Notes from my visit to the floor-care brand, for whoever takes the design on.

They sell vacuum cleaners under their own name and want a robot vacuum cleaner that we build for them under contract: 100,000 a year, in one version. It sits at the premium end. Cleaning and finish come before the last saving, but they will compare quotes.

Their customers have hard floors, rugs and pets. The robot must:
- run under furniture that stands 100 mm off the floor and pass between chair legs 380 mm apart
- sweep at least 200 mm in one pass, along skirting boards and into square corners
- cross door strips 18 mm high and travel at 0.25 m/s or more
- give 2 kPa of suction at 10 l/s or more
- hold at least 0.4 l of dirt, in a bin that comes out from above without tools
- find its way in dark rooms, notice what it touches, stay off stairs and stop when lifted
- weigh no more than 5 kg and be carried in one hand.

Power is 14.4 V lithium-ion, which their service shops already handle. The whole machine may draw 85 W and must run for an hour on a charge.

Things it has to fit:
- their charging dock, 24 V, with two level contacts 28.5 and 48.5 mm above the floor
- a 32 mm vacuum hose, so that owners can suck the bin empty
- the magnetic boundary tape they already sell.

Owners must be able to take out the brushes and clear hair without tools. The battery may need a screwdriver.

We are a plastics moulder with an assembly hall, and we buy in motors and sensors. Every sliding core adds to a tool's price and upkeep, so each needs a reason. Assembly is by hand with ordinary screwdrivers, and nobody should have to hold a half-open housing while plugging in leads.

# The design

**Corners first**

The square corner settles the outline. A round robot at the 380 mm limit has a radius of 190 mm and stops 0.414 × 190 = 79 mm short of the corner, measured on the diagonal. A side brush would have to throw dirt across all of that. A D that drives flat side first, with front corners of 28 mm radius, stops 12 mm short. With the side brush's shaft 139 mm out and 139 mm forward, the corner is 43 mm away and the tufts sweep 44 mm.

The D has a price. Its front corners swing 225 mm from the middle of the axle, so it needs a 450 mm circle to turn and must back out of narrow gaps. I accept that, because the robot has a map.

The body comes to 338 mm wide and 340 mm long. A camera would keep the top flat but fails in the dark, so I put a turning laser range finder behind the axle. The deck is 72 mm high and the turret's cap 90 mm, with a 6.5 mm slit for the beam. The cap's five posts each hide a narrow strip of the view. The map has to fill those gaps as the robot moves. The cap slides back 2 mm onto two switches, since it can meet furniture that the bumper passes under.

**Wheels and door strips**

The bin wants the space between the wheels. A motor in line with the axle, 35 mm long with its encoder, would start at the tyre's inner face, 116 mm from the middle, and end at 81 mm. The bin reaches out to 106 mm. So the motor lies behind the tyre and three spur stages lead forward to the axle: 4 × 4 × 3.25 = 52:1. At about 5,000 rpm the 66 mm tyre runs at 95 rpm, or 0.33 m/s. The rated 0.45 N m is 4.5 W at the wheel. With 0.9 per stage that asks 6 W of an 8 W motor.

Gear case and zinc plate together form a swing arm, pivoted 59 mm behind the axle. It drops 26 degrees, which lowers the wheel 25 mm. A spring pulls with about 50 N, 15 mm above the pivot: 50 × 15 / 59 = 12.7 N at the tyre. Above about 55 N, an estimate still to be tested, the springs would start to lift the robot off its rear rollers.

An 18 mm strip meets a 33 mm radius tyre 63 degrees from its lowest point. With only one driven axle, grip alone would need a friction coefficient of tan 63 = 2, far more than this tyre has. So each wheel carries a toothed lever on a crank pin 8 mm off centre. A slot in the lever slides on a post of the arm, and its foot steps ahead of the tyre. The lever rocks about the post, which is 30 mm or more from the crank pin, and its foot lies 36 mm beyond the pin. So the foot moves at most 8 × 66 / 30 = 17.6 mm per radian of wheel turn. With half the weight on it, that takes 20.6 N × 17.6 mm = 0.36 N m, inside the rated 0.45. The brush cover's nose is a ramp that lifts the front.

Zinc suits the plate because it holds pins, post and pivot in one casting. The case is PA6-GF30 and the gears are acetal. At peak the last mesh carries 0.95 / 0.0156 = 61 N. The output shaft runs in sintered bushes: even 111 N of mesh, traction and weight on one, 6 × 4 mm, makes 0.14 MPa m/s at 95 rpm, and they stand about 1.8.

**Brushes**

The roller's core is 233 mm long. With its end bearing and drive the row takes 280 mm. A motor in line would add 61 mm, which the width limit allows, but it would have to give the full 0.1 N m at 1,800 rpm. I lay the motor ahead of the roller and use a toothed belt at 3:1. The motor then gives 0.033 N m at 5,400 rpm, and 0.1 × 188 = 19 W at the roller sits well inside its 30 W.

The core is extruded ABS tube, because tuft holes all round would need too many slides. The soft blades are moulded over it, then the holes are drilled. The side brush needs 0.025 N m. A 1.5 W motor at 4,800 rpm gives 0.003 N m, and 16:1 makes that about 0.04 after losses. A second motor of this type turns the scanner through a round belt at about 10:1, giving 0.03 N m where 0.012 is needed.

**Air**

Air rises from the roller through a 57 × 12 mm throat into the bin, through the pleated filter and down a duct to the fan under the turret. Foam gaskets seal the joints, and a bead of sealant the duct's foot. The 54 mm impeller at 23,000 rpm has a tip speed of 65 m/s, so 1.2 × 65² = 5.1 kPa. Two kilopascals is 0.39 of that, which is reasonable for one radial stage. The motor gives 0.016 × 2,409 = 38.5 W, and 10 l/s at 2 kPa is 20 W, so the fan must reach 52% efficiency, and more to cover the losses in throat, filter and duct.

The other 12 W of its 50 W is heat. I make the volute's cover a die casting in aluminium, with the motor on one side and the airstream on the other. The impeller runs 1 mm under that cover. Its rim may dish about 0.4 mm toward it at full speed when warm, an estimate to be tested.

**Housing, handle and latch**

At 100,000 a year the housing is injection moulded in PC-ABS: 3.4 mm walls in chassis and bumper, 0.6 degrees of draft, and 3 degrees where the mould's halves shut on each other. Slides go only where something must look or reach sideways, such as the bumper's three sonar funnels and the bin's filter window. Gaskets are die-cut, pivot pins headed and shafts turned.

The bumper floats on four pegs in V-shaped windows. It gives 4 mm to the rear and 2.1 mm sideways, and its switches trip after 1 mm. At the end of its travel it lands on the frame and on the chassis's stops, so the switches don't take the blow.

One button turns a latch rocker, which frees the lid and raises the handle. The handle's pins lie in slots of the top frame, closed by the front deck. Two screws beside each pin take 42 / 4 = 10.5 N apiece. More comes when the handle's heel bears on its stop, 9 mm behind the pin: with the robot held level, 42 × (54 / 9 + 1) / 4 = 74 N. The screws' hold in the deck is to be worked out. The front bar is an 8 × 9 mm channel. If 42 N hangs in the middle of a 270 mm span, the moment is 2.8 N m and the stress about 50 MPa at the 45 degree lift, roughly half of what damp PA6-GF30 stands. A jerk can double that load, and a dropped robot hurts feet. So the handle is die-cast in aluminium, with 1.5 degrees of draft. It bends for good only at about 160 MPa; that costs some 33 g and a coat of paint.

**Putting it together**

Wheel units, brush drives and fan are built aside and go into the chassis from above, followed by the drive board, the main board and the scanner. The complete top carries the bumper, decks and lid. Its leads are long enough to be plugged in while it stands 100 mm higher on a support. It comes down on six posts and is screwed to them from below. Wires to the wheels have slack at the arms.

Battery and hatch follow, with two screws. The roller lies under a cover with hooks and two latches, and the side brush pulls off its shaft, so both come out by hand.

**Against the brief**

- Furniture and gaps: met. The height is 90 mm. The width is 338 mm, or 352 mm over the soft tufts.
- Mass: met, 4.2 kg. Carrying in one hand: to be tested, with a pull test of the handle.
- Sweep: met by roller and side brush together. The roller's blades are 233 mm long, and five gaps of 7.1 mm at the cover's ribs leave 197.5 mm touched. The side brush sweeps another 49 mm beside them. Skirting boards and corner: the tufts reach them on the robot's right, the only side with a side brush; pick-up is to be tested.
- Speed: met, 0.33 m/s.
- Door strips of 18 mm: to be tested.
- Suction and flow: to be tested, once the air path's losses are worked out; if the fan falls short, impeller and volute must change.
- Draw of 85 W: met by a limit in the controller, which is to be tested. The fan takes 50 W and the roller up to 19 W at the brush, which leaves 16 W for the roller drive's losses and everything else. But the wheel motors, whose drivers pass up to 1 A each, can draw 2 × 14.4 = 29 W, and the roller's motor, at 80%, loses 5 W. Together that is 50 + 19 + 5 + 29 = 103 W, before the small motors and the boards. So the drive board measures what the battery gives, and at 85 W its controller slows the roller, and then the fan, at some cost in brushing and suction. The roller's 24 W cover the 18 W too many, and the fan makes up the rest. The buyer must be asked whether such dips are allowed; if not, fan or roller must need less.
- One hour: not shown yet, to be tested fresh and aged. Eight cells, four in series for 14.4 V, fill the battery bay. At 2.9 Ah each they would hold 84 Wh, which is 59 minutes at 85 W. So I take cells of 3.4 Ah in the same size: 8 × 3.4 × 3.6 = 98 Wh, or 69 minutes as rated. At 3 A apiece they give less; how much is to be worked out. They cost more, and the hour is lost once they give less than 85 Wh, 85 / 98 = 87% of their rating. If fresh cells fall short, or if the buyer counts aged ones, which is to be asked, the draw must fall.
- Bin: met, about 0.48 l. The inside is some 0.56 l, less the filter and the port's dish. It lifts out under the lid.
- Dock contacts at 28.5 and 48.5 mm, and the 32 mm hose port: the sizes are met; charging on their dock and the hose's fit are to be tested.
- Dark rooms, touch, stairs, tape and lifting: the laser, bumper and cap switches, three drop sensors, two magnetic sensors and a switch at each wheel arm are there; their behaviour is to be tested. The start button also stops the robot, and there is no separate emergency stop.
- Brushes without tools: met. Battery: met, behind two screws.
- Plugging in the top's leads: to be tried on the line, with the top on its support. Ordinary screwdrivers: met, every screw has a cross recess.
- Price: not costed.

design.py (build123d, millimetres) builds the pieces and their assembly, and ends with product, the parts list, where each made piece names the folder of its shop programs. Its other words: bodies: what moves as one, the first standing still; joins: how the copies of a body hold; joints: a tree, each at 0 in the pose drawn; after: joints that move first; stops: copies that meet at the end of a range; loops: pins that close a linkage; couples: gears, screws, belts and cables; followers: pushed along until they touch; rolls: how it runs on the floor; springs: their two ends; cables: drawn only; order: each copy with the way it comes from, and how far; show: about six seconds of the product at work; along: threaded on before the wire is fixed; in_place: wound, tied or threaded where it sits; limbs: a latch, tab or flap that bends as part of its piece; yearly: how many are made in a year; spec: the ratings, loads, sizes and flows of such a product; turn: leaves its place by turning; drives: what moves each axis; tools: tool points with their payload. Part 1 of 5:

FILE: design.py
"""Robot vacuum cleaner, D-shaped, with a laser turret. The front is toward -y, the robot's left toward +x."""

import math
from functools import cache

from build123d import *


# Mouldings and their screws
DRAFT, WALL, PLAY, LEAD_IN = 0.6, 2.2, 0.2, 0.3
SHUT_OFF, BLEND, THICK_BLEND = 3, 1, 1.5  # the draft where the mould's halves close on each other; the radii of inside corners, half of a thin and of a thick wall
GATE_ROOM = 0.6  # for the vestige of a gate
GRIP, TIGHT, BOND = 0.04, 0.09, 0.1  # on the diameter: a light press, a firm press in plastic, the play of a glued seat
BIG_PILOT, BIG_CLEAR, BIG_BOSS = 2.3, 3.2, 5.8  # thread-forming screws 2.9
SMALL_PILOT, SMALL_CLEAR, SMALL_BOSS = 1.75, 2.4, 4.6  # thread-forming screws 2.2
WASHER_T = 0.5  # ISO 7089 M3
SIDES = (1, -1)  # left, right
FAR = 200  # beyond the robot's outline

# Chassis
PAN_T, BELLY_Z, BELLY_Y, BELLY_EDGE = 3.4, 10, -44, 10
NOSE_Z, NOSE_X, NOSE_Y, NOSE_CORNER, NOSE_TOP, SHOULDER_Y = 20, 159.5, -158, 22, 40, -56
FLANK_R, FLANK_LEAN, RIM_Z, RIM_RISE = 160.5, 0.125, 50.5, 0.03
FLOOR_Z, NOSE_FLOOR_Z = BELLY_Z + PAN_T, NOSE_Z + PAN_T
WELL_X, WELL_FRONT, WELL_REAR, AID_SLOT_X, AID_SLOT_Y, ALCOVE_X = 108.5, -41, 68.3, 119, -53, 95.4
BAY_X, BAY_FRONT, BAY_REAR, BAY_CORNER, BAY_TOP, BAY_T = 106.2, -85, 26, 23, 66, 3
TOWER = (-105, -35, -35, 24.5)  # battery bay: x0, x1, y0, y1
TOWER_TOP, HATCH_T = 64.4, 3.2
LEAD_HOLE, LEAD_ROOF, CONNECTOR, CONNECTOR_Z = (-81, 31), 28, (10, 5.2), (19.5, 36)  # the battery is unplugged under the hatch
HATCH_X, HATCH_Y, HATCH_STEP = (-106, -33), (-36, 54), (-24, 31)
HATCH_SCREWS, HATCH_TONGUES, TONGUE_Z = [(-82.5, 48), (-38, 48)], (-88, -50), (FLOOR_Z + 0.3, FLOOR_Z + 1.9)
CASE_POSTS, CASE_POST_Z = [(-89, 71), (89, 71), (147, -58), (-112.5, -59.5), (131.5, -134), (-145, -118.5)], 58
LABELS = [(-38, 38, 64, 126), (-19, 104, 19, 29)]
GRILLE_X, GRILLE_FEET, GRILLE_FOOT_Z = 92, [(-77, 130), (77, 130)], 22
VENT_D, VENT_PITCH, VENT_COLUMNS, VENT_ROWS, VENT_Z = 2.6, 4, 43, 7, 26.5
BOW_W, BOW_WIRE, BOW_Z, BOW_PROUD, BOW_LEG = 50, 2.5, (28.5, 48.5), 4.6, 14
EXHAUST_X, EXHAUST_Y, EXHAUST_Z, DOCK_NOTCHES = 64.9, (140.3, 142.3), 51.9, (-56, -52)  # the wall that keeps the fan's air out of the housing
SOUND_SLOTS = (130, 132, 134)  # bearings from +x
CASTER, CASTER_D, CASTER_W, HOLDER = (95, 97), 16, 20, (26, 22)
RIB_T = 2.2  # ribs are lines x0, x1, y0, y1
CORNER_RIBS = [(114, 114, 70, 120), (130, 130, 76, 87), (78, 78, 68, 121), (114, 150, 76, 76), (89, 89, 73, 82.5), (78, 122, 113, 113), (114, 140, 87, 87), (114, 134, 100, 100), (78, 114, 82.5, 82.5), (96, 96, 113, 130), (78, 96, 121, 121)]
RIBS = [(CORNER_RIBS, 46), ([(-a, -b, c, d) for a, b, c, d in CORNER_RIBS] + [(-62.6, -62.6, 77, 121), (-40, -40, 55, 121), (-78, -62.6, 77, 77)] + [(-78, -40, y, y) for y in (95, 108, 121)] + [(-51, -51, 95, 121)], 41),
        ([(x, x, NOSE_Y, -112) for x in (-30, -16, 12)] + [(x, x, -140, -112) for x in (-57, -2)] + [(-57, 12, y, y) for y in (-124, -136)] + [(-43.5, -43.5, -136, -112)], 44),
        ([(128, 157, -76, -76), (124, 157, -66, -66), (124, 124, -66, -53), (-139, -113, -74.5, -74.5), (-125, -125, -74.5, -53), (147, 147, -97, -60), (138, 157, -97, -97)], 46)]  # with their tops
SPRING_STAY_X = 137.5

# Top frame, decks, lid and handle
PLATE_Z, RECESS_Z, DECK_Z, TOP_Z, BAND_T = 66.3, 67.3, 69.7, 72, 3.4
BAND_Y, BAND_R, BAND_KNEE, BAND_TOP_R, BAND_TOP, JOINT_Y, JOINT_LEAN = 3, 167, 56, 163.7, 70.4, -8, 0.25
DECK_X, DECK_FRONT, DECK_CORNER, DECK_Y, SEAM_Y, SEAM = 153.5, -146, 32, 5.5, 32.5, 0.4
HANDLE_T, HANDLE_OUT, HANDLE_IN = 2.8, (142.5, -108, 650, 42), (128, -100, 450, 32)  # half width, front, front radius, corner
SIDE_BOW_R, HANDLE_AXIS, HANDLE_END, HANDLE_PIN, HANDLE_LIFT, CHANNEL_Z = 1100, (-27, 67.5), -17.6, 4.2, 45, 63.1
LID_FRONT, LID_FRONT_R, LID_AXIS, LID_PIN, LID_OPEN, LID_REAR, LENS_X, LENS_R = -93, 900, (27.5, 67.5), 4.2, 90, 29.5, 26, 73.5
TAIL_X, TAIL, TOE = (110.5, 127.4), 10, 2.7  # the lid's stop arms: across, length behind the axis, depth under it
LID_PAD, LID_PAD_Y = 1.1, 8  # the lid is thicker over the bin and from here to its hinge
LOOP_Y, CATCH_Z = (-88.7, -87.2), 63.5
START, START_D, START_TRAVEL = (-123.5, -116), 22, 0.5
RELEASE, RELEASE_D, RELEASE_STEM, RELEASE_TRAVEL = (123, -94), 35, (131, -104), 3
ROCKER_AXIS, ROCKER_D, ROCKER_SADDLES, LIFTER, ROCKER_SEAT_Z = (-93, 52), 4, (-10, 10, 138), (130, -70), 36
ROCKER_CLAMPS, ROCKER_TOP = [(x, ROCKER_AXIS[0] - 6.5) for x in (46, 144)], ROCKER_AXIS[1] + ROCKER_D / 2 + 0.15
DOTS, DOT_PITCH, DOT_D, DOT_PLAY = (0, -122.7), (7, 5.5), 2.4, 0.3  # the light guide's pegs have play for the shrinkage of two mouldings
KEYS, KEY_D, KEY_BOARD, KEY_BOARD_AT, KEY_BOARD_TURN = [(70, 60), (82, 88)], 22, (52, 22), (72.3, 75.6), 67
FRONT_DECK_SCREWS = [(s * x, y) for s in SIDES for x, y in ((148, 20), (146.5, HANDLE_AXIS[0] + 8), (146.5, HANDLE_AXIS[0] - 8), (98, -124), (40, -128))]
REAR_DECK_SCREWS = [(s * x, y) for s in SIDES for x, y in ((101, 47), (88, 118))]
FRAME_RIBS, FRAME_RIB_Z = [(96, 132, 64, 64), (130, 130, 64, 96), (100, 100, 104, 124), (100, 122, 104, 104)], 60.5  # on each side
DECK_BOSS_Z, USB, USB_Z, SPEAKER, SPEAKER_D = 63.2, (-114.5, -38), 63.8, (-113, 87), 23

# Bumper: height, front, half width, corner radius
BUMPER_ROWS = [(21, -170, 169, 28), (38, -168, 168.4, 29.5), (55, -163.6, 166.9, 32), (69.5, -157.3, 163.9, 36)]
BUMPER_T, BUMPER_EDGE, BUMPER_STEP_Y, FLANGE_Z, FLANGE_LAP = 3.4, 1.5, -72, (67.5, 69.5), 1
BUMPER_TRAVEL, BUMPER_SWAY, CENTRING = 4, 2.1, 40  # rearward, to each side, and the flanks of the windows that bring it back to the middle
BUMPER_PEGS, BUMPER_PEG_D = [(s * x, y) for s in SIDES for x, y in ((70, -137), (149.2, -48))], 3
SONAR_X, SONAR_Z, SONAR_Y, SONAR_D, SLEEVE_D, DISH_D, DISH_DEPTH = (-136.5, 0, 136.5), 56.5, -158.6, 14, 16, 30, 11
LEAF_X, LEAF_Z, LEAF_T, LEAF_W, LEAF_ARM, LEAF_BEND, LEAF_R, LEAF_SEAT = 61, 31, 0.4, 8, 42, 5, 3, -158.6
LEAF_FOOT, LEAF_BEARS = 6, 38  # half of the foot, and where the bumper's rib lies on the arm
SWITCH, SWITCH_PITCH, SWITCH_PEG, SWITCH_NOSE, LEVER_REACH, LEVER_PRESS = (12.8, 6.5, 5.8), 6.5, 5.5, 5, 4.6, 1.9  # sub-miniature microswitch; it trips after 1 mm
FRONT_SWITCHES, SIDE_SWITCHES = [(s * 44, -156) for s in (-1, 1)], [(s * 156, -106) for s in (-1, 1)]  # their levers lie at the bumper's front and flanks
NOSE_STOP_OFFSET, NOSE_STOP_W, NOSE_STOP_Z = 10.5, 3, (21.5, 26)  # a stop on each side of the front switches takes the bumper's blows
IR = (22, 12, 9)
DROP_SENSORS, WALL_SENSOR = [(-78, -147, 0), (147, -130, 83), (-148.6, -64, 90)], (-45, 36.5)
STRIP_SENSORS = [(-78, -124), (131, -147)]

# Turret
TURRET, CAP_R, CAP_Z, HEIGHT, CREST_R, DISC_D, DISC_Z, DISC_T, CAP_TRAVEL = (0, 97), 64, 78.5, 90, 56.5, 101, 86.8, 1.5, 2
POST_R, POST_ANGLES, TURRET_HOLE, DRUM_HOLE = 52.5, (-32, 42, 138, 212), 115, 96
CARRIER_Z, CARRIER_R, CARRIER_GUIDES = (PLATE_Z - 3.1, PLATE_Z - PLAY), (48.5, 58), [(s * x, y) for s in SIDES for x, y in ((46, 54), (60, 122))]
CAP_SPRING_X, CAP_SPRING_Y, CAP_SPRING_Z, CAP_SWITCHES = 62, (92, 112), 61, [(-59, 137.7), (59, 137.7)]
DRUM_R, DRUM_Z, EYE_Z, EYE_X, TABLE_Z, DRUM_SCREWS = 46, (61.2, 83.2), 74.7, 20, 66.5, [(-34, 12), (34, 12), (0, -37)]
SCAN_BASE_Z, SCAN_LEGS, SCAN_FOOT_Z, SCAN_MOTOR = (53.5, 55.5), [(-52, 82), (-42, 134), (52.5, 134.3), (80, 54)], 24, (-60, 60)
SCAN_BEARING, SCAN_BEARING_Z = (25, 37, 7), 56.5  # 6805
BELT_D, BELT_Z, TABLE_R, SCAN_PULLEY_R, CODE_R, CODE_SLOTS, FINDER_SCREWS = 1.5, 59.4, 43, 3.6, 30, 15, [(-25, 0), (25, 0)]
SLIP_RING, SLIP_EARS, SLIP_EAR_Z, EAR_T = (12.5, 44, 58), [(0, s * 10.5) for s in SIDES], 49.5, 1.2  # capsule: diameter, bottom, top

# Wheel units. Their pieces lie about the axle: x to the rear, y up, z outward from the gear plate
AXLE_Y, TYRE_R, TYRE_W, TREAD_H, TREAD_BLOCKS, HUB_R, ARM_X, WHEEL_GAP = -4, 33, 16, 2, 18, 28, 133, 1
ARM_MOTOR, ARM_PIVOT, ARM_HOOK, ARM_DROP = (46, -4), (59, 12), (59, 27), 26
FINE, COARSE, PINION_TEETH, CLUSTER_TEETH, OUTPUT_TEETH, SHIFT = 0.5, 0.8, 12, 48, 39, 0.2  # modules and teeth
GEAR_PIN, PLATE_T, CASE_T, GEAR_PLANES, CASE_DEPTHS = 2, 2, 1.7, (2.6, 6, 10.3), (7.3, 10.6, 16.7)
SHAFT_D, SEAT_D, FLAT, BUSH, PIVOT_D = 5.96, 7, 2.3, (6, 9, 4), 4
CRANK, CRANK_D, AID_POST_R, AID_POST_ANGLE, AID_T, AID_Z = 8, 6, 38, 26, 4, -19.4
AID_FOOT = [(166, 33), (180, 36), (194, 36), (208, 35), (222, 29.5), (238, 25.5), (256, 23.5)]  # bearing and reach of each tooth
SPRING_POST, SPRING_POST_Z, HOOK_D, CLAMP_SCREW, BRACKET_Z, LIFT_SWITCH_X = (139.2, -49), 51, 5, (116, 62), (40, 47), 130
ANCHOR, ANCHOR_Z, SPRING_Z = (4, 20), 38, 55.1  # the wheel spring's grooved pin, its foot and its neck
CAN_D, CAN_SCREWS, MOTOR_SHAFT, WHEEL_CAN, SMALL_CAN = 24.4, 17, 2, 30.8, 18  # 370 and 310 motors

# Roller brush, its drive and its cover
ROLLER_Y, ROLLER_R, CORE_D, CORE_T, CORE_X, ROLLER_TWIST, ROLLER_ROWS = -90, 20.5, 25, 4, (-134, 99), 75, 3  # blades and bristles reach 0.5 into the floor, which bends them
CHAMBER_R, CHAMBER_X, END_BEARING_X, END_BEARING_D, THROAT, THROAT_Z = 21.5, (-138, 104.3), (-153.5, -144.5), 12, (-54, 3, -79, -67), 45
DRIVE_X, BRUSH_MOTOR, BRUSH_CAN, BRUSH_SHAFT, BRUSH_SCREWS, TROUGH_X = 104.5, (-40.7, 14.8), (35.8, 57), 3.17, 25, 20  # 555 motor, placed for a belt of 136
BELT_PITCH, BELT_W, BELT_PLANE, PULLEY_TEETH, SPIGOT_D, SPIGOT_NOSE, SPIGOT_BEARING = 2, 6, 8, (12, 36), 5.005, 14, (5, 11, 5)  # 685 on k5 seats
DRIVE_SPLIT, DRIVE_SCREWS, DRIVE_EARS, DRIVE_EAR_Z = 15.6, [(-12.5, 24.5), (11.4, 12.6), (-52, 32.5)], [(130.5, -121), (130.5, -86)], 30
STRAP_X, STRAP_Y, STRAP_Z, STRAP_W, STRAP_T = 74, 22, 44, 9, 2.4  # the motor's strap: its screws lie STRAP_Y before and behind the axis
COVER_T, COVER_X, COVER_Y, COVER_Z, COVER_RAMP, WINDOW, RIB_X = 2.8, 159.5, (-165.4, -45), (11, 6), (-117, -109.5), (-137, 101.5, -108.5, -71.5), [-21 + 44 * k for k in range(-2, 3)]
SKID_FOOT, SKID_ANGLE, SKID_TOP, BRUSH_DISH = -155.5, 42.5, 20.5, (44, 1.2)
HOOK_X, HOOK_Y, HOOK, LATCH_X, LATCH_Z, BARB = (-105.5, 0, 106), -150.5, (9, 8), (-133, 140), (16.8, 19.7), 0.7
SKID_X, SKID_Y, SKID_D, SKID_W, STRIP_T, STRIP_SCREWS = (-70, 68), -56, 10, 11, 0.5, [(x, -51) for x in (-126, -54, 15, 86)]

# Side brush
SIDE_BRUSH, SWEEP_R, TUFTS, TUFT_Z, TUFT_D, TUFT_TURN, ARM_REACH, ARM_OFFSET = (-139, -139), 44, 5, 9, 2.6, 183, 11.5, 4
SIDE_SCREW_R, SIDE_FLOOR, SIDE_TOP, SIDE_LID_SCREWS = 8.6, 7.2, 15.4, [(7, 16.5), (43.5, 9.5)]

# Air path
BIN_Z, BIN_T, BIN_REAR, BIN_INNER, BIN_STEPS, PORT, PORT_D = (FLOOR_Z, 63.4), 3, 22, (-30.5, -38.5), ((-63.5, 47.1), (-40, 24)), (66, -42), 32
MAGNET, MAGNET_AT, BIN_SENSOR = (6, 6), (-70, -80), (-70, -91.8)  # the main board senses that the bin is in
FILTER, FILTER_DEPTH, FILTER_FLANGE, PLEATS, GASKET_T = (-17, 101, 18, 58.5), 15, 2.5, 9, 3
DUCT_X, DUCT_Y, DUCT_Z, DUCT_SCREWS = (-21, 91), (26.6, 46), (22.3, 63), [(-8, 54), (54, 52)]
FAN, EYE_D, IMPELLER_D, BLADES, VOLUTE_Z, SCROLL, VOLUTE_T = (28, 98), 34, 54, 9, (24.4, 37.4), (28.5, 3.75), 3
FAN_MOUNTS, VOLUTE_SCREWS, FAN_MOTOR, FAN_EAR_R, FAN_SHAFT = [(-24.5, 67.5), (68, 66), (64, 128)], [(-58.7, 30), (-24.4, -47.2), (43.7, -3.7), (3.7, 36.2)], (41, 13), 25, 3
GROMMET, SPACER_RIM = (9, 6.2, 4, 2.5), 0.8  # flange, neck, bore, height of a flange

# Boards
BOARD_T, MAIN_Z, REAR_BOARD_Z = 1.6, 48, 44
MAIN_OUTLINE = [(-134, -124), (-95, -124), (-95, -141), (38, -141), (38, -99), (BIN_SENSOR[0] + 6, -99), (BIN_SENSOR[0] + 6, -89), (BIN_SENSOR[0] - 6, -89), (BIN_SENSOR[0] - 6, -99), (-134, -99)]
MAIN_SCREWS = [(-108, -119), (-57, -136), (12, -136), (-22, -106), (32, -106)]
REAR_BOARD_OUTLINE = [(-138, 77), (-58.5, 77), (-58.5, 89), (-14, 89), (-14, 127), (-52, 127), (-56, 131), (-86, 131), (-115, 108), (-138, 80)]
REAR_BOARD_SCREWS = [(-130, 81.5), (-62.6, 95), (-78, 121), (-40, 121)]
MAIN_PLUGS = {"side motor": (-90, -136.5), "front drop": (-81.5, -136.5), "right sonar": (-72, -136.5), "front right bump": (-48, -136.5), "right strip": (-39, -136.5), "middle sonar": (-22, -136.5),
              "front left bump": (-11, -136.5), "left strip": (-2, -136.5), "left sonar": (22, -136.5), "left drop": (32, -136.5), "left bump": (33, -128.5), "roller": (29, -119),
              "USB": (-97, -114), "right bump": (-87, -114), "right drop": (-78, -114), "wall": (-68, -114), "link": (-86, -124), "power": (-72, -124)}
REAR_PLUGS = {"right wheel": (-118, 81), "battery": (-101.5, 78), "left wheel": (-85, 81), "scanner motor": (-73, 81), "left lift": (-64, 81), "right lift": (-123, 89.5), "link": (-113.2, 90), "gate": (-64, 88),
              "slip ring": (-74, 88), "power": (-91, 96), "fan": (-75.5, 96), "keys": (-63.5, 104), "speaker": (-105, 107.5), "left cap": (-63.5, 111.5), "right cap": (-63.5, 118.5), "dock": (-68, 126.5)}
KEY_PLUG, LAMPS, LAMP_HOLE = (0, 3), [(x, -7) for x in (-18, -6, 6, 18)], 2.1


def polar(r, angle, centre=(0, 0)):
    return centre[0] + r * math.cos(math.radians(angle)), centre[1] + r * math.sin(math.radians(angle))


def bearing(a, b):
    return math.degrees(math.atan2(b[1] - a[1], b[0] - a[0]))


def outline(*corners):
    """A sketch through corners (x, y) or (x, y, radius)."""
    with BuildSketch() as sketch:
        Polygon(*[c[:2] for c in corners], align=None)
        for r in sorted({c[2] for c in corners if c[2:] and c[2]}):
            fillet([v for v in sketch.vertices() if any(c[2:] == (r,) and math.dist(c[:2], (v.X, v.Y)) < 1e-6 for c in corners)], r)
    return sketch.sketch


def rect(x0, x1, y0, y1, r=0, grow=0):
    (x0, x1), (y0, y1) = sorted((x0, x1)), sorted((y0, y1))
    return outline((x0 - grow, y0 - grow, r), (x1 + grow, y0 - grow, r), (x1 + grow, y1 + grow, r), (x0 - grow, y1 + grow, r))


def rects(w, h, spots, r=0):
    with BuildSketch() as sketch, Locations(*spots):
        RectangleRounded(w, h, r) if r else Rectangle(w, h)
    return sketch.sketch


def discs(d, spots=((0, 0),)):
    with BuildSketch() as sketch, Locations(*spots):
        Circle(d / 2)
    return sketch.sketch


def hull(*circles):
    """The sketch that a band drawn round circles (centre, radius) encloses; they are listed anticlockwise."""
    pairs = list(zip(circles, circles[1:] + circles[:1]))
    normals = [bearing(a, b) - math.degrees(math.acos((ra - rb) / math.dist(a, b))) for (a, ra), (b, rb) in pairs]
    with BuildSketch() as sketch:
        with BuildLine():
            for ((a, ra), (b, rb)), into, out in zip(pairs, normals[-1:] + normals, normals):
                ThreePointArc(polar(ra, into, a), polar(ra, into + (out - into) % 360 / 2, a), polar(ra, out, a))
                Line(polar(ra, out, a), polar(rb, out, b))
        make_face()
    return sketch.sketch


def lugs(spots, centres, d=SMALL_BOSS + 0.6):
    """Screw lugs, each reaching toward a centre."""
    return [hull((spot, d / 2), (polar(5, bearing(spot, centre), spot), d / 2 + 0.9)) for spot, centre in zip(spots, centres)]


def both(sketch):
    """A sketch and its image on the robot's other side."""
    return [sketch, sketch.mirror(Plane.YZ)]


def prism(sketches, z0, z1, slope=DRAFT, on=Plane.XY):
    """Sketches extruded from z0 to z1; they narrow on the way by the draft, or widen if it is negative."""
    base, way, solids = on.offset(z0), on.z_dir * (z1 - z0), []
    for sketch in sketches if isinstance(sketches, list) else [sketches]:
        for face in sketch.faces():
            solid = Solid.extrude(face.moved(base.location), way)
            sides = [f for f in solid.faces() if abs(f.normal_at().dot(on.z_dir)) < 0.5]
            solids.append(solid.draft(sides, Plane(base.origin, z_dir=way), slope) if slope else solid)
    return solids


def pad(sketches, z0, z1, slope=DRAFT, on=Plane.XY):
    add(prism(sketches, z0, z1, slope, on))


def pocket(sketches, z0, z1, slope=DRAFT, on=Plane.XY):
    add(prism(sketches, z0, z1, slope, on), mode=Mode.SUBTRACT)


def turned(*profile):
    """A profile (r, z) or (r, z, corner radius) revolved about z."""
    return Solid.revolve(outline(*profile).face().moved(Plane.XZ.location), 360, Axis.Z)


def cores(spots, d, z0, z1, lead=LEAD_IN, on=Plane.XY, deep=8.5):
    """Holes that open at z0, with a lead-in chamfer; deep ones have draft."""
    taper = abs(z1 - z0) * math.tan(math.radians(DRAFT)) * (abs(z1 - z0) > deep)
    tool = turned((0, z0), (d / 2 + lead, z0), (d / 2, z0 + math.copysign(lead, z1 - z0)), (d / 2 - taper, z1), (0, z1))
    return [tool.moved(on.location * Pos(*spot)) for spot in spots]


def bore(*sizes, **more):
    add(cores(*sizes, **more), mode=Mode.SUBTRACT)


def peg(d, z0, z1, lead=LEAD_IN):
    """A straight peg from z0 whose tip at z1 is chamfered."""
    return turned((0, z0), (d / 2, z0), (d / 2, z1 - math.copysign(lead, z1 - z0)), (d / 2 - lead, z1), (0, z1))


def corners(shape, *levels, way=1):
    """The sharp inside corners of a shape, all or those at these heights; with way = -1, its outside corners."""
    sides = {}
    for face in shape.faces():
        for edge in face.edges():
            sides.setdefault(edge, []).append(face.normal_at(edge @ 0.5))
    sharp = [edge for edge, normals in sides.items() if way * normals[0].cross(normals[-1]).dot(edge % 0.5) < -0.5]
    return ShapeList(edge for edge in sharp if not levels or any(abs((edge @ 0.3).Z - z) < 0.01 for z in levels))


def copies(solid, spots):
    return [solid.moved(Pos(*spot)) for spot in spots]


ACROSS = Plane.YZ  # sketches in y and z, extruded along x
AHEAD = Plane.XZ  # sketches in x and z, extruded toward -y


# Wheel units

FINE_SPAN = FINE * (PINION_TEETH + CLUSTER_TEETH) / 2
SECOND_AXIS = polar(COARSE * (PINION_TEETH + OUTPUT_TEETH) / 2, 3)
FIRST_AXIS = polar(FINE_SPAN, bearing(SECOND_AXIS, ARM_MOTOR) - math.degrees(math.acos(math.dist(SECOND_AXIS, ARM_MOTOR) / 2 / FINE_SPAN)), SECOND_AXIS)
AID_POST = polar(AID_POST_R, AID_POST_ANGLE)
CAN_TURN = bearing(FIRST_AXIS, ARM_MOTOR) + 90
ARM_CAN_SCREWS = [polar(s * CAN_SCREWS / 2, CAN_TURN, ARM_MOTOR) for s in SIDES]
ARM_SCREWS = [polar(21.5, 130), polar(21.5, 230), (46, -21.6), AID_POST]
OUTPUT_ROOM, CLUSTER_ROOM, MOTOR_ROOM = 17, 13, 11.5
ARM_STOP_R, BUSH_MOUTH, PIN_BORE = MOTOR_ROOM + CASE_T, -5.5, GEAR_PIN - 0.02
PIN_SEATS = [(FIRST_AXIS, GEAR_PLANES[0] - PLAY), (SECOND_AXIS, GEAR_PLANES[1] - PLAY)]


def gear(module, teeth, shift):
    """Involute teeth, 20 degrees, a tooth on +x; each flank is thinned by 0.04 module for backlash."""
    pitch = module * teeth / 2
    base, tip, root = pitch * math.cos(math.radians(20)), pitch + module * (0.9 + shift), pitch - module * (1.2 - shift)
    involute = lambda r: math.tan(math.acos(base / r)) - math.acos(base / r)
    half = lambda r: math.degrees((math.pi / 2 + 2 * shift * math.tan(math.radians(20)) - 0.08) / teeth + involute(pitch) - involute(max(r, base)))
    foot = max(root, base)
    radii, edges = (foot, (foot + tip) / 2, tip), []
    for k in range(teeth):
        a = 360 * k / teeth
        edges += [Edge.make_three_point_arc(*(polar(r, a + s * half(r)) for r in radii)) for s in SIDES]
        edges += [Edge.make_line(polar(root, a + s * half(foot)), polar(foot, a + s * half(foot))) for s in SIDES if foot > root]
        edges += [Edge.make_line(polar(tip, a - half(tip)), polar(tip, a + half(tip))), Edge.make_line(polar(root, a + half(foot)), polar(root, a + 360 / teeth - half(foot)))]
    return Face(Wire(edges))


def meshed(a, turn, teeth, b, other):
    """How the gear at b is turned, to mesh with the gear at a."""
    line = bearing(a, b)
    return line + 180 + 180 / other - (turn - line) * teeth / other


def d_flat(d, flat):
    return discs(d) - rect(flat, d, -d, d)


def arm_outline(grow):
    return hull(((0, 0), OUTPUT_ROOM + grow), (FIRST_AXIS, CLUSTER_ROOM + grow), (ARM_MOTOR, MOTOR_ROOM + grow))


def arm_ears():
    return lugs(ARM_SCREWS, [(0, 0), (0, 0), ARM_MOTOR, SECOND_AXIS], 6.4)


def make_gear_plate(side=1):
    """Inner half of the swing arm: it carries the motor, the gear pins, the pivot and the climbing aid's post."""
    with BuildPart() as part:
        pad(arm_outline(CASE_T) + arm_ears() + hull((ARM_MOTOR, 9), (ARM_PIVOT, 6)) + hull((ARM_PIVOT, 5.5), (ARM_HOOK, 4.2)), 0, PLATE_T, 0)
        pad([discs(4.4, [FIRST_AXIS]), discs(13)], PLATE_T, GEAR_PLANES[0] - PLAY, 0)
        pad(discs(4.2, [SECOND_AXIS]), PLATE_T, GEAR_PLANES[1] - PLAY, 1)
        pad(discs(HOOK_D, [ARM_HOOK]), PLATE_T, 9)
        pad(hull((ARM_PIVOT, 3.6), (ARM_HOOK, 3.6)), 0, -1.8, 1.5)  # stiffens the spring's lever
        pad([discs(13), discs(SMALL_BOSS + 0.4, ARM_SCREWS[:3])], 0, BUSH_MOUTH, 1.5)
        pad(discs(8.4, [ARM_PIVOT]), 0, -10.2)
        pad(discs(5.2, [AID_POST]), 0, AID_Z - 2.5)
        bore([(0, 0)], BUSH[1] - GRIP, BUSH_MOUTH, BUSH_MOUTH + BUSH[2])
        pocket([discs(SEAT_D + 0.6), discs(6.6, [ARM_MOTOR]), discs(2.8, ARM_CAN_SCREWS)], -2, 3, 1)
        for spot, top in PIN_SEATS:
            bore([spot], PIN_BORE, top, 0)
        bore([ARM_PIVOT], PIVOT_D + 0.42, PLATE_T, -10.2)
        bore(ARM_SCREWS[:3], SMALL_PILOT + 0.15, PLATE_T, BUSH_MOUTH, deep=0)
        bore(ARM_SCREWS[3:], SMALL_PILOT + 0.15, PLATE_T, -6.5, deep=0)
        if side < 0:
            mirror(about=Plane.XZ, mode=Mode.REPLACE)
    return part.part


def make_gear_case(side=1):
    """Outer half of the swing arm, stepped over the three gear planes."""
    def steps(grow):
        return (arm_outline(grow), hull(((0, 0), OUTPUT_ROOM + grow), (FIRST_AXIS, CLUSTER_ROOM + grow), (SECOND_AXIS, CLUSTER_ROOM + grow)),
                hull(((0, 0), OUTPUT_ROOM + grow), (SECOND_AXIS, 6.6 + grow)))
    with BuildPart() as part:
        for k, (plan, depth) in enumerate(zip(steps(CASE_T), CASE_DEPTHS)):
            pad(plan, PLATE_T, depth + CASE_T)
        pad(arm_ears(), PLATE_T, PLATE_T + 2, 0)
        pad(hull((ARM_MOTOR, 7), (ARM_PIVOT, 4.2)) - discs(2 * MOTOR_ROOM + 1, [ARM_MOTOR]), PLATE_T, PLATE_T + 2.5, 0)
        pad(discs(8, [ARM_PIVOT]), PLATE_T, 9)
        pad(discs(13), CASE_DEPTHS[2], CASE_DEPTHS[2] + BUSH[2] + 1.5)
        pad(discs(5, [FIRST_AXIS]), CASE_DEPTHS[1], CASE_DEPTHS[1] + 3, 0)
        pad(discs(5, [SECOND_AXIS]), CASE_DEPTHS[2], CASE_DEPTHS[2] + 3, 0)
        for plan, depth in zip(steps(0), CASE_DEPTHS):
            pocket(plan, PLATE_T, depth)
            fillet(corners(part.part, depth), CASE_T / 2)
        bore([(0, 0)], BUSH[1] - TIGHT, CASE_DEPTHS[2], CASE_DEPTHS[2] + BUSH[2])
        bore([FIRST_AXIS], GEAR_PIN + 0.05, CASE_DEPTHS[1], 12.3)
        bore([SECOND_AXIS], GEAR_PIN + 0.05, CASE_DEPTHS[2], 18.3)
        bore([ARM_PIVOT], PIVOT_D + 0.15, 9, PLATE_T)
        pocket(discs(SMALL_CLEAR, ARM_SCREWS), PLATE_T, PLATE_T + 2, 0)
        if side < 0:
            mirror(about=Plane.XZ, mode=Mode.REPLACE)
    return part.part


def make_right_gear_plate():
    return make_gear_plate(-1)


def make_right_gear_case():
    return make_gear_case(-1)


def make_motor_pinion():
    with BuildPart() as part:
        pad(gear(FINE, PINION_TEETH, SHIFT), 0, 3.5, 0)
        bore([(0, 0)], MOTOR_SHAFT - GRIP, 0, 3.5)
    return part.part


def cluster(width, module, length):
    """A 48-tooth wheel with a 12-tooth pinion on its face; it runs on a steel pin."""
    with BuildPart() as part:
        pad(gear(FINE, CLUSTER_TEETH, -SHIFT), 0, width, 0)
        pad(gear(module, PINION_TEETH, SHIFT), width, length, 0)
        pocket(discs(19.5) - discs(11), 0, width - 1.8, 0)
        bore([(0, 0)], GEAR_PIN + 0.12, 0, length, deep=FAR)
    return part.part


def make_first_gear():
    return cluster(3, FINE, CASE_DEPTHS[1] - GEAR_PLANES[0] - PLAY)


def make_second_gear():
    return cluster(3.8, COARSE, CASE_DEPTHS[2] - GEAR_PLANES[1] - PLAY)


def seat_gear(module, teeth, width, hub):
    """A wheel whose hub is pressed on a knurled seat. The hub's gated end stops short of the seat's shoulder, which takes the thrust."""
    with BuildPart() as part:
        pad(gear(module, teeth, -SHIFT), 0, width, 0)
        pocket(discs(module * teeth - 6) - discs(11.4), width, 2, 1)
        pad(discs(11.4), 0, GATE_ROOM - hub)
        bore([(0, 0)], SEAT_D - GRIP, GATE_ROOM - hub, width, deep=FAR)
    return part.part


def make_output_gear():
    return seat_gear(COARSE, OUTPUT_TEETH, CASE_DEPTHS[2] - GEAR_PLANES[2] - PLAY, GEAR_PLANES[2] - GEAR_PLANES[0])


def make_bush():
    with BuildPart() as part:
        add(turned((BUSH[0] / 2, 0), (BUSH[1] / 2, 0), (BUSH[1] / 2, BUSH[2]), (BUSH[0] / 2, BUSH[2])))
    return part.part


# Turned shafts: diameter, from, to
WHEEL_SHOULDERS = (BUSH_MOUTH + BUSH[2] + PLAY, CASE_DEPTHS[2] - PLAY)  # they take the wheel's thrust on the two bushes
WHEEL_SHAFT = [(SHAFT_D, -12.5, WHEEL_SHOULDERS[0]), (SEAT_D, *WHEEL_SHOULDERS), (SHAFT_D, WHEEL_SHOULDERS[1], CASE_DEPTHS[2] + BUSH[2] - 0.3)]
WHEEL_SEAT, SHAFT_TAP = -6, (3, 7, 9.5)  # end of the flat; thread, its length and the drilled depth


def shaft(steps):
    (d0, z0, _), (d1, _, z1) = steps[0], steps[-1]
    corners = [(d / 2, z) for d, a, b in steps for z in (a, b)][1:-1]
    return turned((0, z0), (d0 / 2 - LEAD_IN, z0), (d0 / 2, z0 + LEAD_IN), *corners, (d1 / 2, z1 - LEAD_IN), (d1 / 2 - LEAD_IN, z1), (0, z1))


def make_wheel_shaft():
    end, (thread, length, depth) = WHEEL_SHAFT[0][1], SHAFT_TAP
    with BuildPart() as part:
        add(shaft(WHEEL_SHAFT))
        pocket(rect(FLAT, SHAFT_D, -SHAFT_D, SHAFT_D), end, WHEEL_SEAT, 0)
        pocket(discs(thread), end, end + length, 0)
        pocket(discs(thread - 0.5), end, end + depth, 0)
    return part.part


def make_wheel_hub():
    """A cup that opens toward the gear plate; its ring overlaps the bush housing to keep hair out."""
    outer, inner, end = -WHEEL_GAP, -WHEEL_GAP - TYRE_W, WHEEL_SHAFT[0][1]
    with BuildPart() as part:
        pad(discs(2 * HUB_R), inner, outer)
        pocket(discs(2 * HUB_R - 5) - discs(19), outer, inner + WALL)
        fillet(corners(part.part), BLEND)
        pocket(discs(15), outer, WHEEL_SEAT)
        pocket(discs(14.6) - discs(10.2), WHEEL_SEAT, inner + 4, 1.5)
        fillet(corners(part.part, inner + 4), 0.8)
        pad(discs(CRANK_D + 2, [(CRANK, 0)]), inner, AID_Z + 1 + PLAY, 10)
        pad(discs(CRANK_D, [(CRANK, 0)]), AID_Z + 1 + PLAY, AID_Z - 1 - PLAY)
        pocket(d_flat(SHAFT_D + 0.2, FLAT + 0.1), WHEEL_SEAT, end)
        pocket(discs(BIG_CLEAR), end, inner, 0)
        pocket(discs(6.2), inner, end - 2, 0)
        bore([(CRANK, 0)], SMALL_PILOT, AID_Z - 1 - PLAY, AID_Z + 5.5, deep=0)
    return part.part


def make_tyre():
    """Two staggered rows of blocks, moulded over the hub."""
    middle, step = -WHEEL_GAP - TYRE_W / 2, 360 / TREAD_BLOCKS
    with BuildPart() as part:
        for way, turn in ((1, 0), (-1, step / 2)):
            row = [outline(*(polar(r, turn + k * step + a) for r, a in ((HUB_R + 1, -7), (TYRE_R + 1, -5), (TYRE_R + 1, 5), (HUB_R + 1, 7)))) for k in range(TREAD_BLOCKS)]
            pad((discs(2 * (TYRE_R - TREAD_H)) + row) & discs(2 * TYRE_R), middle, middle + way * TYRE_W / 2)
        pocket(discs(2 * HUB_R), middle - TYRE_W / 2, middle + TYRE_W / 2)
    return part.part


def make_climbing_aid():
    """A toothed lever on the wheel's crank pin. Its slot slides on the arm's post, so the foot steps ahead of the tyre and down."""
    near, far = (AID_POST_R - CRANK, 0), (AID_POST_R + CRANK, 0)
    foot = [(a - AID_POST_ANGLE, r) for a, r in AID_FOOT]
    teeth = [polar(r - cut, a + da) for a, r in foot for da, cut in ((-4.5, 2), (-2.5, 0), (2.5, 0), (4.5, 2))]
    behind = [polar(r - 5, a + da) for (a, r), da in zip(foot, (-4.5, *[0] * (len(foot) - 2), 4.5))][::-1]
    with BuildPart() as part:
        pad(outline((0, 6), *teeth, (0, -6)) + hull(((0, 0), 7), (far, 5.4)), -1, 1, 0)
        for way in SIDES:
            pad(outline(*teeth, *behind), way, way * AID_T / 2, 0)
        pocket([discs(CRANK_D + PLAY), hull((near, 2.6), (far, 2.6))], -1, 1, 0)
    return part.part


PIVOT_PIN = [(PIVOT_D, -23.5, 9 + PLAY), (7, 9 + PLAY, 10.7), (PIVOT_D, 10.7, 16.3)]  # its collar keeps it in; both ends lie in the chassis


def make_pivot_pin():
    with BuildPart() as part:
        add(shaft(PIVOT_PIN))
    return part.part


CLAMP = (12, (-10.5, 4.5), 1.5)  # width, reach from the screw, thickness


def make_pivot_clamp():
    """It also keeps the latch's shaft in its saddles."""
    width, reach, thickness = CLAMP
    with BuildPart() as part:
        pad(rect(-width / 2, width / 2, *reach, r=1.5) - discs(BIG_CLEAR), 0, thickness, 0)
    return part.part


def can(d, length, shaft_d, screws, thread, back, boss=6.4):
    """A brushed motor's can, face on z = 0, with its bearing boss, two tapped holes and what it carries at the back."""
    with BuildPart() as part:
        add(turned((0, 1.6), (boss / 2, 1.6), (boss / 2, 0), (d / 2, 0, 1), (d / 2, -length), (d / 2 - 2, -length), (d / 2 - 2, -length - back), (0, -length - back)))
        pocket(discs(shaft_d + 0.04), 2, 2 - length, 0)
        pocket(discs(thread, [(s * screws / 2, 0) for s in SIDES]), 0, -4, 0)
    return part.part


def rotor(shaft_d, inside, reach):
    with BuildPart() as part:
        add(peg(shaft_d, 2.1 - inside, reach, 0.2))
    return part.part


def make_wheel_motor():
    return can(CAN_D, WHEEL_CAN, MOTOR_SHAFT, CAN_SCREWS, 2.5, 4)


def make_wheel_rotor():
    return rotor(MOTOR_SHAFT, WHEEL_CAN, 6.4)


def make_small_motor():
    return can(CAN_D, SMALL_CAN, MOTOR_SHAFT, CAN_SCREWS, 2.5, 1)


def make_small_rotor():
    return rotor(MOTOR_SHAFT, SMALL_CAN, 7.4)


def coil(d, wire, length):
    with BuildPart() as part:
        pad(discs(d) - discs(d - 2 * wire), 0, length, 0)
    return part.part


def on_arm(spot, z, side=1, drop=0):
    """Where a point of the swing arm lies in the robot."""
    x, y = polar(math.dist(ARM_PIVOT, spot), bearing(ARM_PIVOT, spot) + drop, ARM_PIVOT)
    return Vector(side * (ARM_X + z), AXLE_Y + x, TYRE_R + y)


def wheel_spring_ends(side=1):
    post, hook = Vector(side * SPRING_POST[0], SPRING_POST[1], SPRING_Z), on_arm(ARM_HOOK, SPRING_POST[0] - ARM_X, side)
    way = (hook - post).normalized()
    return post + way * (ANCHOR[0] / 2 + 0.2), hook - way * (HOOK_D / 2 + 0.1)


WHEEL_SPRING = (8, 1.4, (wheel_spring_ends()[1] - wheel_spring_ends()[0]).length)


def make_wheel_spring():
    return coil(*WHEEL_SPRING)


def make_spring_anchor():
    (d, length), neck = ANCHOR, SPRING_Z - ANCHOR_Z
    with BuildPart() as part:
        add(peg(d, length, 0))
        pocket(discs(d + 1) - discs(0.6 * d), neck - 0.8, neck + 0.8, 0)
    return part.part


# Chassis and what closes it

def flank(z):
    return FLANK_R + (z - NOSE_Z) * FLANK_LEAN


def rim(y):
    return RIM_Z + max(y, 0) * RIM_RISE


def d_shape(corners, front, centre=0):
    """A flank profile (r, z), swept round the rear and straight on to y = front."""
    low, high = corners[0][1], corners[-1][1]
    rear = Solid.revolve(outline((0, low), *corners, (0, high)).face().moved(Plane.XZ.location), 180, Axis.Z)
    section = outline(*corners, *[(-c[0], *c[1:]) for c in corners[::-1]])
    return rear.fuse(*prism(section, 0, centre - front, 0, AHEAD)).moved(Pos(0, centre))


def nosed(x, front, rear, corner):
    """A plan with two rounded front corners."""
    return outline((-x, front, corner), (x, front, corner), (x, rear), (-x, rear))


@cache
def tub(inset):
    """The chassis as a solid, less a skin of that thickness."""
    low = BELLY_Z + inset
    with BuildPart() as part:
        add(d_shape([(flank(low) - inset, low, BELLY_EDGE - inset), (flank(TOP_Z) - inset, TOP_Z)], SHOULDER_Y - 10))
        pocket(rect(-FAR, FAR, -FAR, SHOULDER_Y + inset), TOP_Z, 0, -DRAFT)
        pad(nosed(NOSE_X - inset, NOSE_Y + inset, SHOULDER_Y + 8, NOSE_CORNER - inset), NOSE_Z + inset, TOP_Z, -DRAFT)
        pocket(rect(-FAR, FAR, -FAR, BELLY_Y + inset), NOSE_Z + inset, 0, -DRAFT)
    return part.part


def over_rim(lift=0):
    """All that lies above the chassis's sloping rim."""
    return prism(outline((-FAR, RIM_Z + lift), (0, RIM_Z + lift), (FAR, rim(FAR) + lift), (FAR, FAR), (-FAR, FAR)), -FAR, FAR, 0, ACROSS)[0]


def well_plan(grow=0):
    return outline((WELL_X - grow, AID_SLOT_Y - grow), (AID_SLOT_X + grow, AID_SLOT_Y - grow), (AID_SLOT_X + grow, WELL_FRONT - grow),
                   (FAR, WELL_FRONT - grow), (FAR, WELL_REAR + grow), (WELL_X - grow, WELL_REAR + grow))


def hatch_plan(grow=0):
    (x0, x1), (y0, y1), (x2, y2) = HATCH_X, HATCH_Y, HATCH_STEP
    return outline((x0 - grow, y0 - grow), (x1 + grow, y0 - grow), (x1 + grow, y2 - grow), (x2 + grow, y2 - grow), (x2 + grow, y1 + grow, 3 + grow), (x0 - grow, y1 + grow, 3 + grow))


def bay_plan(grow=0, rear=BAY_REAR):
    return nosed(BAY_X + grow, BAY_FRONT - grow, rear + grow, BAY_CORNER + grow)


def drive_hole(grow=0):
    x, y0, y1 = DRIVE_X + DRIVE_SPLIT + WALL + 0.5 + grow, -145.8 - grow, -74.8 + grow
    return outline((CHAMBER_X[1] - grow, y0), (x, y0), (x, ROLLER_Y - 8.2 - grow), (x + 4.6, ROLLER_Y - 8.2 - grow), (x + 4.6, ROLLER_Y + 8.2 + grow), (x, ROLLER_Y + 8.2 + grow), (x, y1), (CHAMBER_X[1] - grow, y1))


def drum(centre, r, x0, x1, z0, z1, slope=DRAFT):
    """The part between z0 and z1 of a cylinder along x; its ends have draft."""
    return prism(discs(2 * r, [centre]), x0 - 1, x1 + 1, 0, ACROSS)[0] & prism(rect(x0, x1, -FAR, FAR), z0, z1, slope)[0]


def towers(spots, top, d=9.4):
    """Hollow posts that open on the underside: their outsides and their bores."""
    return prism(discs(d, spots), top, BELLY_Z, -DRAFT), prism(discs(d - 2.8, spots), top - 3, 0, -DRAFT)


def pegs(spots, z0, z1, pitch=SWITCH_PITCH, turn=0):
    """Pairs of pegs onto which switches and small boards are pushed."""
    add(copies(peg(2 + TIGHT, z0, z1), [polar(s * pitch / 2, turn, spot) for spot in spots for s in SIDES]))


def ribs(lines):
    return Sketch() + [rect(*line, grow=RIB_T / 2) for line in lines]


def sensor_plans(grow=0):
    return [rects(IR[0] + 2 * grow, IR[1] + 2 * grow, [(0, 0)], 1.5).moved(Location((x, y), turn)) for x, y, turn in DROP_SENSORS]


SENSOR_TOP = NOSE_FLOOR_Z + IR[2] + 0.05


def sensor_holes():
    """They reach up to the clips' barbs, which are moulded through them."""
    return prism(sensor_plans(PLAY), NOSE_Z, SENSOR_TOP)


def clip_bounds():
    """The clips narrow upward, as the ridge of steel between them does."""
    return [prism(rect(-IR[0], IR[0], -2.3, 2.3), NOSE_FLOOR_Z, SENSOR_TOP + 2, SHUT_OFF)[0].moved(Location(spot, turn)) for *spot, turn in DROP_SENSORS]


def sensor_clips():
    """A snap arm at each end of the drop sensors.."""
    x = IR[0] / 2
    arm = outline((x - 0.5, NOSE_FLOOR_Z), (x + 1.5, NOSE_FLOOR_Z), (x + 1.2, SENSOR_TOP + 2), (x + 0.2, SENSOR_TOP + 2), (x - 0.5, SENSOR_TOP + 0.4))
    return [clip.moved(Location(spot, turn)) & bound for (*spot, turn), bound in zip(DROP_SENSORS, clip_bounds()) for clip in prism(both(arm), -3, 3, 0, AHEAD)]


def wall_notches():
    """Where the four bumper switches look out."""
    return [rect(x - 8.5, x + 8.5, NOSE_Y - 5, NOSE_Y + PAN_T + 2) for x, _ in FRONT_SWITCHES] + both(rect(NOSE_X - PAN_T - 2, FAR, SIDE_SWITCHES[0][1] - 7.2, SIDE_SWITCHES[0][1] + 7.2))


def flat_seats():
    """Where the drop sensors' flanges and both brush drives stand in the floor's fillets.."""
    return [rects(IR[0] - 6 + 2 * PLAY, IR[1] + 2.4 + PLAY, [(0, 0)]).moved(Location((x, y), turn)) for x, y, turn in DROP_SENSORS] + [side_outline(CASE_T + PLAY).moved(Pos(*SIDE_BRUSH)), drive_hole() & rect(DRIVE_X + DRIVE_SPLIT, FAR, -FAR, FAR)]


def wall_sensor_window(depth):
    return prism(rects(IR[0] - GRIP, IR[1] - GRIP, [(0, 0)], 1.5), 1, -depth, 0, WALL_SENSOR_SEAT)


def exhaust_window(end):
    return prism(rect(*MOUTH), 1 - EXHAUST_Y[0], -end, 0, AHEAD)


def sound_slots():
    return [rect(FLANK_R - 5, FAR, -1.2, 1.2).moved(Rot(0, 0, a)) for a in SOUND_SLOTS]


def catch_windows():
    """Openings in the belly's front wall, for the hatch's tongues and the brush cover's latches: x0, x1, y of the rear end, z0, z1."""
    return [(x - 4.4, x + 4.4, TOWER[2] + 0.5, FLOOR_Z, FLOOR_Z + 3) for x in HATCH_TONGUES] + [(x - 4.4, x + 4.4, WELL_FRONT + 1, LATCH_Z[0], NOSE_Z) for x in LATCH_X]


WALL_SENSOR_SEAT = Plane((PAN_T - flank(WALL_SENSOR[1] - 8), *WALL_SENSOR), x_dir=(0, 0, 1), z_dir=(1, 0, 0))
LIFT_SWITCHES = [(s * LIFT_SWITCH_X, WELL_REAR + PAN_T / 2) for s in SIDES]
SPRING_POSTS = [(s * SPRING_POST[0], SPRING_POST[1]) for s in SIDES]
CLAMP_SCREWS, CLAMP_FLOOR = [(s * CLAMP_SCREW[0], CLAMP_SCREW[1]) for s in SIDES], 37.8
SIDE_SCREWS = [polar(SIDE_SCREW_R, a) for a in (60, 180, 300)]
CASTERS = [(s * CASTER[0], CASTER[1]) for s in SIDES]
HOOK_FRONT, HOOK_CATCH_Z, TONGUE_X, TONGUE_W, STOP_RIB_X = HOOK_Y - HOOK[1] / 2, COVER_Z[0] + 2.1, 87, 6.4, 139.2


ROLLER_AXIS, BRUSH_AXIS, TROUGH_R = (ROLLER_Y, NOSE_Z), (ROLLER_Y + BRUSH_MOTOR[0], NOSE_Z + BRUSH_MOTOR[1]), BRUSH_CAN[0] / 2 + 0.5
PIVOT, PIVOT_SEAT_X = on_arm(ARM_PIVOT, 0), 146.6
STRAP_SCREWS = [(STRAP_X, BRUSH_AXIS[0] + s * STRAP_Y) for s in SIDES]
TOWERS = [(CASE_POSTS, CASE_POST_Z + 1), (SPRING_POSTS, ANCHOR_Z), ([RELEASE_STEM], ROCKER_SEAT_Z, 7.6)]
BOSSES = [(SCAN_LEGS, SCAN_FOOT_Z, 13), (FAN_MOUNTS, VOLUTE_Z[0] - GROMMET[3], 13), (GRILLE_FEET, GRILLE_FOOT_Z, 13), (DUCT_SCREWS, DUCT_Z[0] - 2, 12), (REAR_BOARD_SCREWS[1:], REAR_BOARD_Z, 26),
          (DRIVE_EARS, DRIVE_EAR_Z, 22), (MAIN_SCREWS[:3], MAIN_Z, 30), (MAIN_SCREWS[3:], MAIN_Z, 39), (STRAP_SCREWS[:1], STRAP_Z, 36)]  # places, top, floor of the hole
CLOSE_BOSSES = [(ROCKER_CLAMPS, ROCKER_TOP, 45.2), (REAR_BOARD_SCREWS[:1], REAR_BOARD_Z, 26)]  # ribs stand too close to them for a fillet


def trimmed(solids):
    """Solids that stand in the tub, cut back to the middle of its skin and to under the nose's rim."""
    with BuildPart() as part:
        add(solids)
        add(tub(PAN_T / 2), mode=Mode.INTERSECT)
        pocket(rect(-FAR, FAR, -FAR, NOSE_Y + PAN_T + 2) + both(rect(NOSE_X - PAN_T - 2, FAR, -FAR, SHOULDER_Y - 2)), NOSE_TOP - 0.5, TOP_Z, -DRAFT)
    return part.part


def boss_solids(bosses):
    return [boss for spots, top, _ in bosses for boss in prism(discs(BIG_BOSS, spots), top, BELLY_Z, -DRAFT)]

def chassis_posts():
    """The posts and ribs that stand in the tub, and the exhaust's wall."""
    with BuildPart() as part:
        add([post for sizes in TOWERS[::2] for post in towers(*sizes)[0]] + boss_solids(BOSSES))
        pad(discs(9.1, SPRING_POSTS), SPRING_POST_Z, BELLY_Z, -DRAFT)
        pad(discs(GROMMET[0], FAN_MOUNTS), VOLUTE_Z[0] - GROMMET[3], BELLY_Z, -DRAFT)
        pad(rect(-EXHAUST_X, EXHAUST_X, *EXHAUST_Y), EXHAUST_Z, BELLY_Z, -DRAFT)
        add([rib for lines, top in RIBS for rib in prism(ribs(lines), top, BELLY_Z, -DRAFT)])
    return trimmed(part.part)


def post_corners(body):
    """Where posts and ribs meet each other, the wall and the floors; not the wedges behind the exhaust's wall and at the brush chamber's end."""
    feet = corners(body, FLOOR_Z, NOSE_FLOOR_Z) + [edge for edge in corners(body) if edge.bounding_box().size.Z > 0.01]
    spots = {edge: edge @ 0.5 for edge in feet}
    return [edge for edge, (x, y, _) in spots.items() if abs(x) < NOSE_X - 2.5 and y < EXHAUST_Y[0] and (x > CHAMBER_X[0] - 2 or y > SHOULDER_Y)]


def chassis_partitions():
    """The walls and brackets that stand in the tub."""
    corner = (BAY_X - BAY_CORNER, BAY_FRONT + BAY_CORNER)
    gaps = [rect(DUCT_X[0] - 0.3, FAR, BAY_REAR - 1, FAR), rect(-FAR, TOWER[1], BAY_REAR - 1, FAR), outline(corner, polar(40, -46, corner), polar(40, -7, corner))]
    walls = well_plan(PAN_T) - well_plan() - rect(0, WELL_X + 1, AID_SLOT_Y + 2, FAR)
    with BuildPart() as part:
        # Bin bay and battery tower
        pad(bay_plan(BAY_T) - bay_plan() - gaps + rect(TOWER[1], TOWER[1] + WALL, TOWER[3], BAY_REAR + 1), BELLY_Z + 1, BAY_TOP)
        pocket(rect(-8, 8, BAY_FRONT - 5, BAY_FRONT + 2), BAY_TOP - 11, TOP_Z, -DRAFT)
        pad(rect(-BAY_X - 1.4, TOWER[1] + WALL, TOWER[2] - WALL, TOWER[3] + WALL), BELLY_Z + 1, TOWER_TOP + WALL)
        pad(hatch_plan(WALL), BELLY_Z + 1, FLOOR_Z + WALL)
        pad(rects(16, 15, [(LEAD_HOLE[0], LEAD_HOLE[1] - 1)]), FLOOR_Z, LEAD_ROOF)
        pad(discs(10, HATCH_SCREWS), FLOOR_Z, 17, 1)
        pad(discs(BIG_BOSS, HATCH_SCREWS), FLOOR_Z, 24.5)
        # Wheel wells
        pad(both(walls), NOSE_Z, NOSE_FLOOR_Z + 0.6, 0)
        pad(both(well_plan(PAN_T) - rect(0, WELL_X + 1, BAY_REAR, FAR) - bay_plan(0.4)), NOSE_Z, BELLY_Z, -DRAFT)
        pad(both(rect(ALCOVE_X - PAN_T, WELL_X + 2, BAY_REAR + 3.8, WELL_REAR + PAN_T) - rect(ALCOVE_X, FAR, 0, WELL_REAR)), BELLY_Z, 30)
        # Brush chamber
        add([drum(ROLLER_AXIS, 11.8 + WALL, END_BEARING_X[1] - WALL, 0, NOSE_Z, TOP_Z), drum(ROLLER_AXIS, END_BEARING_D / 2 + WALL, -NOSE_X, 0, NOSE_Z, TOP_Z)])
        pad(rect(*THROAT, r=4, grow=3.2), THROAT_Z, NOSE_Z, -DRAFT)
        # Saddles, seats and stays
        add(boss_solids(CLOSE_BOSSES))
        pad([rect(x - 1.2, x + 1.2, ROCKER_AXIS[0] - 5, BAY_FRONT - 2) for x in ROCKER_SADDLES], ROCKER_AXIS[1] + 2, NOSE_Z, -DRAFT)
        pad(rects(5, 7, [(s * LEAF_X, NOSE_Y + 4.5) for s in SIDES]), LEAF_Z + 2.6, NOSE_Z, -DRAFT)
        pad(ribs([(s * SPRING_STAY_X, s * SPRING_STAY_X, -75, SPRING_POST[1] - 4) for s in SIDES]), SPRING_POST_Z - 1, BELLY_Z, -DRAFT)  # they take the wheel springs' pull
        pad(rects(3, 1.8, [(LIFTER[0], LIFTER[1] - 6)]), ROCKER_AXIS[1] - 1.7, NOSE_Z, -DRAFT)  # the latch rests here until the top is on
        pad(rect(-FAR, WALL_SENSOR_SEAT.origin.X - 0.25, WALL_SENSOR[0] - 8, WALL_SENSOR[0] + 8), RIM_Z - 1, NOSE_Z, -DRAFT)
    return trimmed(part.part)


def nose_stops():
    """The bumper's lower edge lands on them at the end of its travel."""
    spots = [(x + s * NOSE_STOP_OFFSET, sum(NOSE_STOP_Z) / 2) for x, _ in FRONT_SWITCHES for s in SIDES]
    pressed = bumper_body(BUMPER_T).moved(Pos(0, BUMPER_TRAVEL + 0.05))
    return [stop & pressed for stop in prism(rects(NOSE_STOP_W, NOSE_STOP_Z[1] - NOSE_STOP_Z[0], spots), -NOSE_Y - 1, -BUMPER_ROWS[0][1], on=AHEAD)]


def chassis_outriggers():
    """What stands outside the tub: the motor's trough, the brush cover's hooks, the leaf springs' pads and the bumper's stops."""
    barb = outline((HOOK_FRONT + 1, COVER_Z[0] + PLAY), (HOOK_FRONT - PLAY, COVER_Z[0] + PLAY), (HOOK_FRONT - BARB - PLAY, HOOK_CATCH_Z - 0.6), (HOOK_FRONT - BARB - PLAY, HOOK_CATCH_Z), (HOOK_FRONT + 1, HOOK_CATCH_Z))
    with BuildPart() as part:
        add(drum(BRUSH_AXIS, TROUGH_R + WALL, TROUGH_X - WALL, CHAMBER_X[1] + 1, NOSE_Z + 1, 0))
        pad(rects(*HOOK, [(x, HOOK_Y) for x in HOOK_X], 1), NOSE_Z, COVER_Z[0] + PLAY)
        add([prism(barb, x - 3, x + 3, 0, ACROSS)[0] for x in HOOK_X])
        pad(both(rect(LEAF_X - 6, LEAF_X + 6, LEAF_SEAT, NOSE_Y + 1)), LEAF_Z - LEAF_W / 2, NOSE_TOP, 0)
        add(nose_stops())
    return part.part


def motor_dips():
    """Room for the wheel motors when the wheels drop.."""
    return prism(both(rect(ALCOVE_X + 0.6, WELL_X + 1, 37, 61)), NOSE_Z, BELLY_Z + WALL)


def chassis_rooms():
    """The rooms that open on the underside."""
    slot = rect(CHAMBER_X[1] - 0.05, CHAMBER_X[1] + 3, ROLLER_Y - 26, ROLLER_Y + 25.4) + rect(TONGUE_X, CHAMBER_X[1], ROLLER_Y - TONGUE_W / 2, ROLLER_Y + TONGUE_W / 2)
    with BuildPart() as part:
        pad(rect(*TOWER), FLOOR_Z - 1, TOWER_TOP)
        fillet(part.edges().filter_by_position(Axis.Z, FLOOR_Z, FAR), BLEND)
        pad(both(well_plan()), NOSE_Z, 0, -DRAFT)
        pad(both(well_plan() & rect(0, 141, -FAR, FAR)), NOSE_Z, TOP_Z, -DRAFT)
        pad(hatch_plan(), BELLY_Z, FLOOR_Z + 0.1, 0)
        pad([rect(x - 4.4, x + 4.4, HATCH_Y[0], TOWER[2] + 1) for x in HATCH_TONGUES], FLOOR_Z - 1, FLOOR_Z + 1, 0)
        pad(rects(11.6, 12, [(LEAD_HOLE[0], LEAD_HOLE[1] - 1.7)]), FLOOR_Z - 1, LEAD_ROOF - WALL)
        pad(discs(8, HATCH_SCREWS), FLOOR_Z - 1, 14.6, 0)
        add([drum(ROLLER_AXIS, CHAMBER_R, CHAMBER_X[0], CHAMBER_X[1] + 2, NOSE_Z, TOP_Z), drum(ROLLER_AXIS, 11.8, END_BEARING_X[1] + PLAY, 0, NOSE_Z, TOP_Z),
             drum(ROLLER_AXIS, END_BEARING_D / 2 + 0.12, END_BEARING_X[0] - PLAY, 0, NOSE_Z, TOP_Z), drum(ROLLER_AXIS, 2, END_BEARING_X[0] - PLAY - GATE_ROOM, 0, NOSE_Z, TOP_Z),
             drum(BRUSH_AXIS, TROUGH_R, TROUGH_X, CHAMBER_X[1] + 2, NOSE_FLOOR_Z, 0)])
        pad(rect(*THROAT, r=1.5), THROAT_Z, NOSE_Z, -DRAFT)
        pad(slot, NOSE_FLOOR_Z, TOP_Z, -DRAFT)
        pad(drive_hole(), NOSE_FLOOR_Z, 0, -DRAFT)
        add([hole for sizes in TOWERS for hole in towers(*sizes)[1]] + motor_dips())
        pad(rects(HOOK[0] - 3.2, HOOK[1] - 3.2, [(x, HOOK_Y) for x in HOOK_X]), NOSE_FLOOR_Z, COVER_Z[0] + 2)
    return part.part
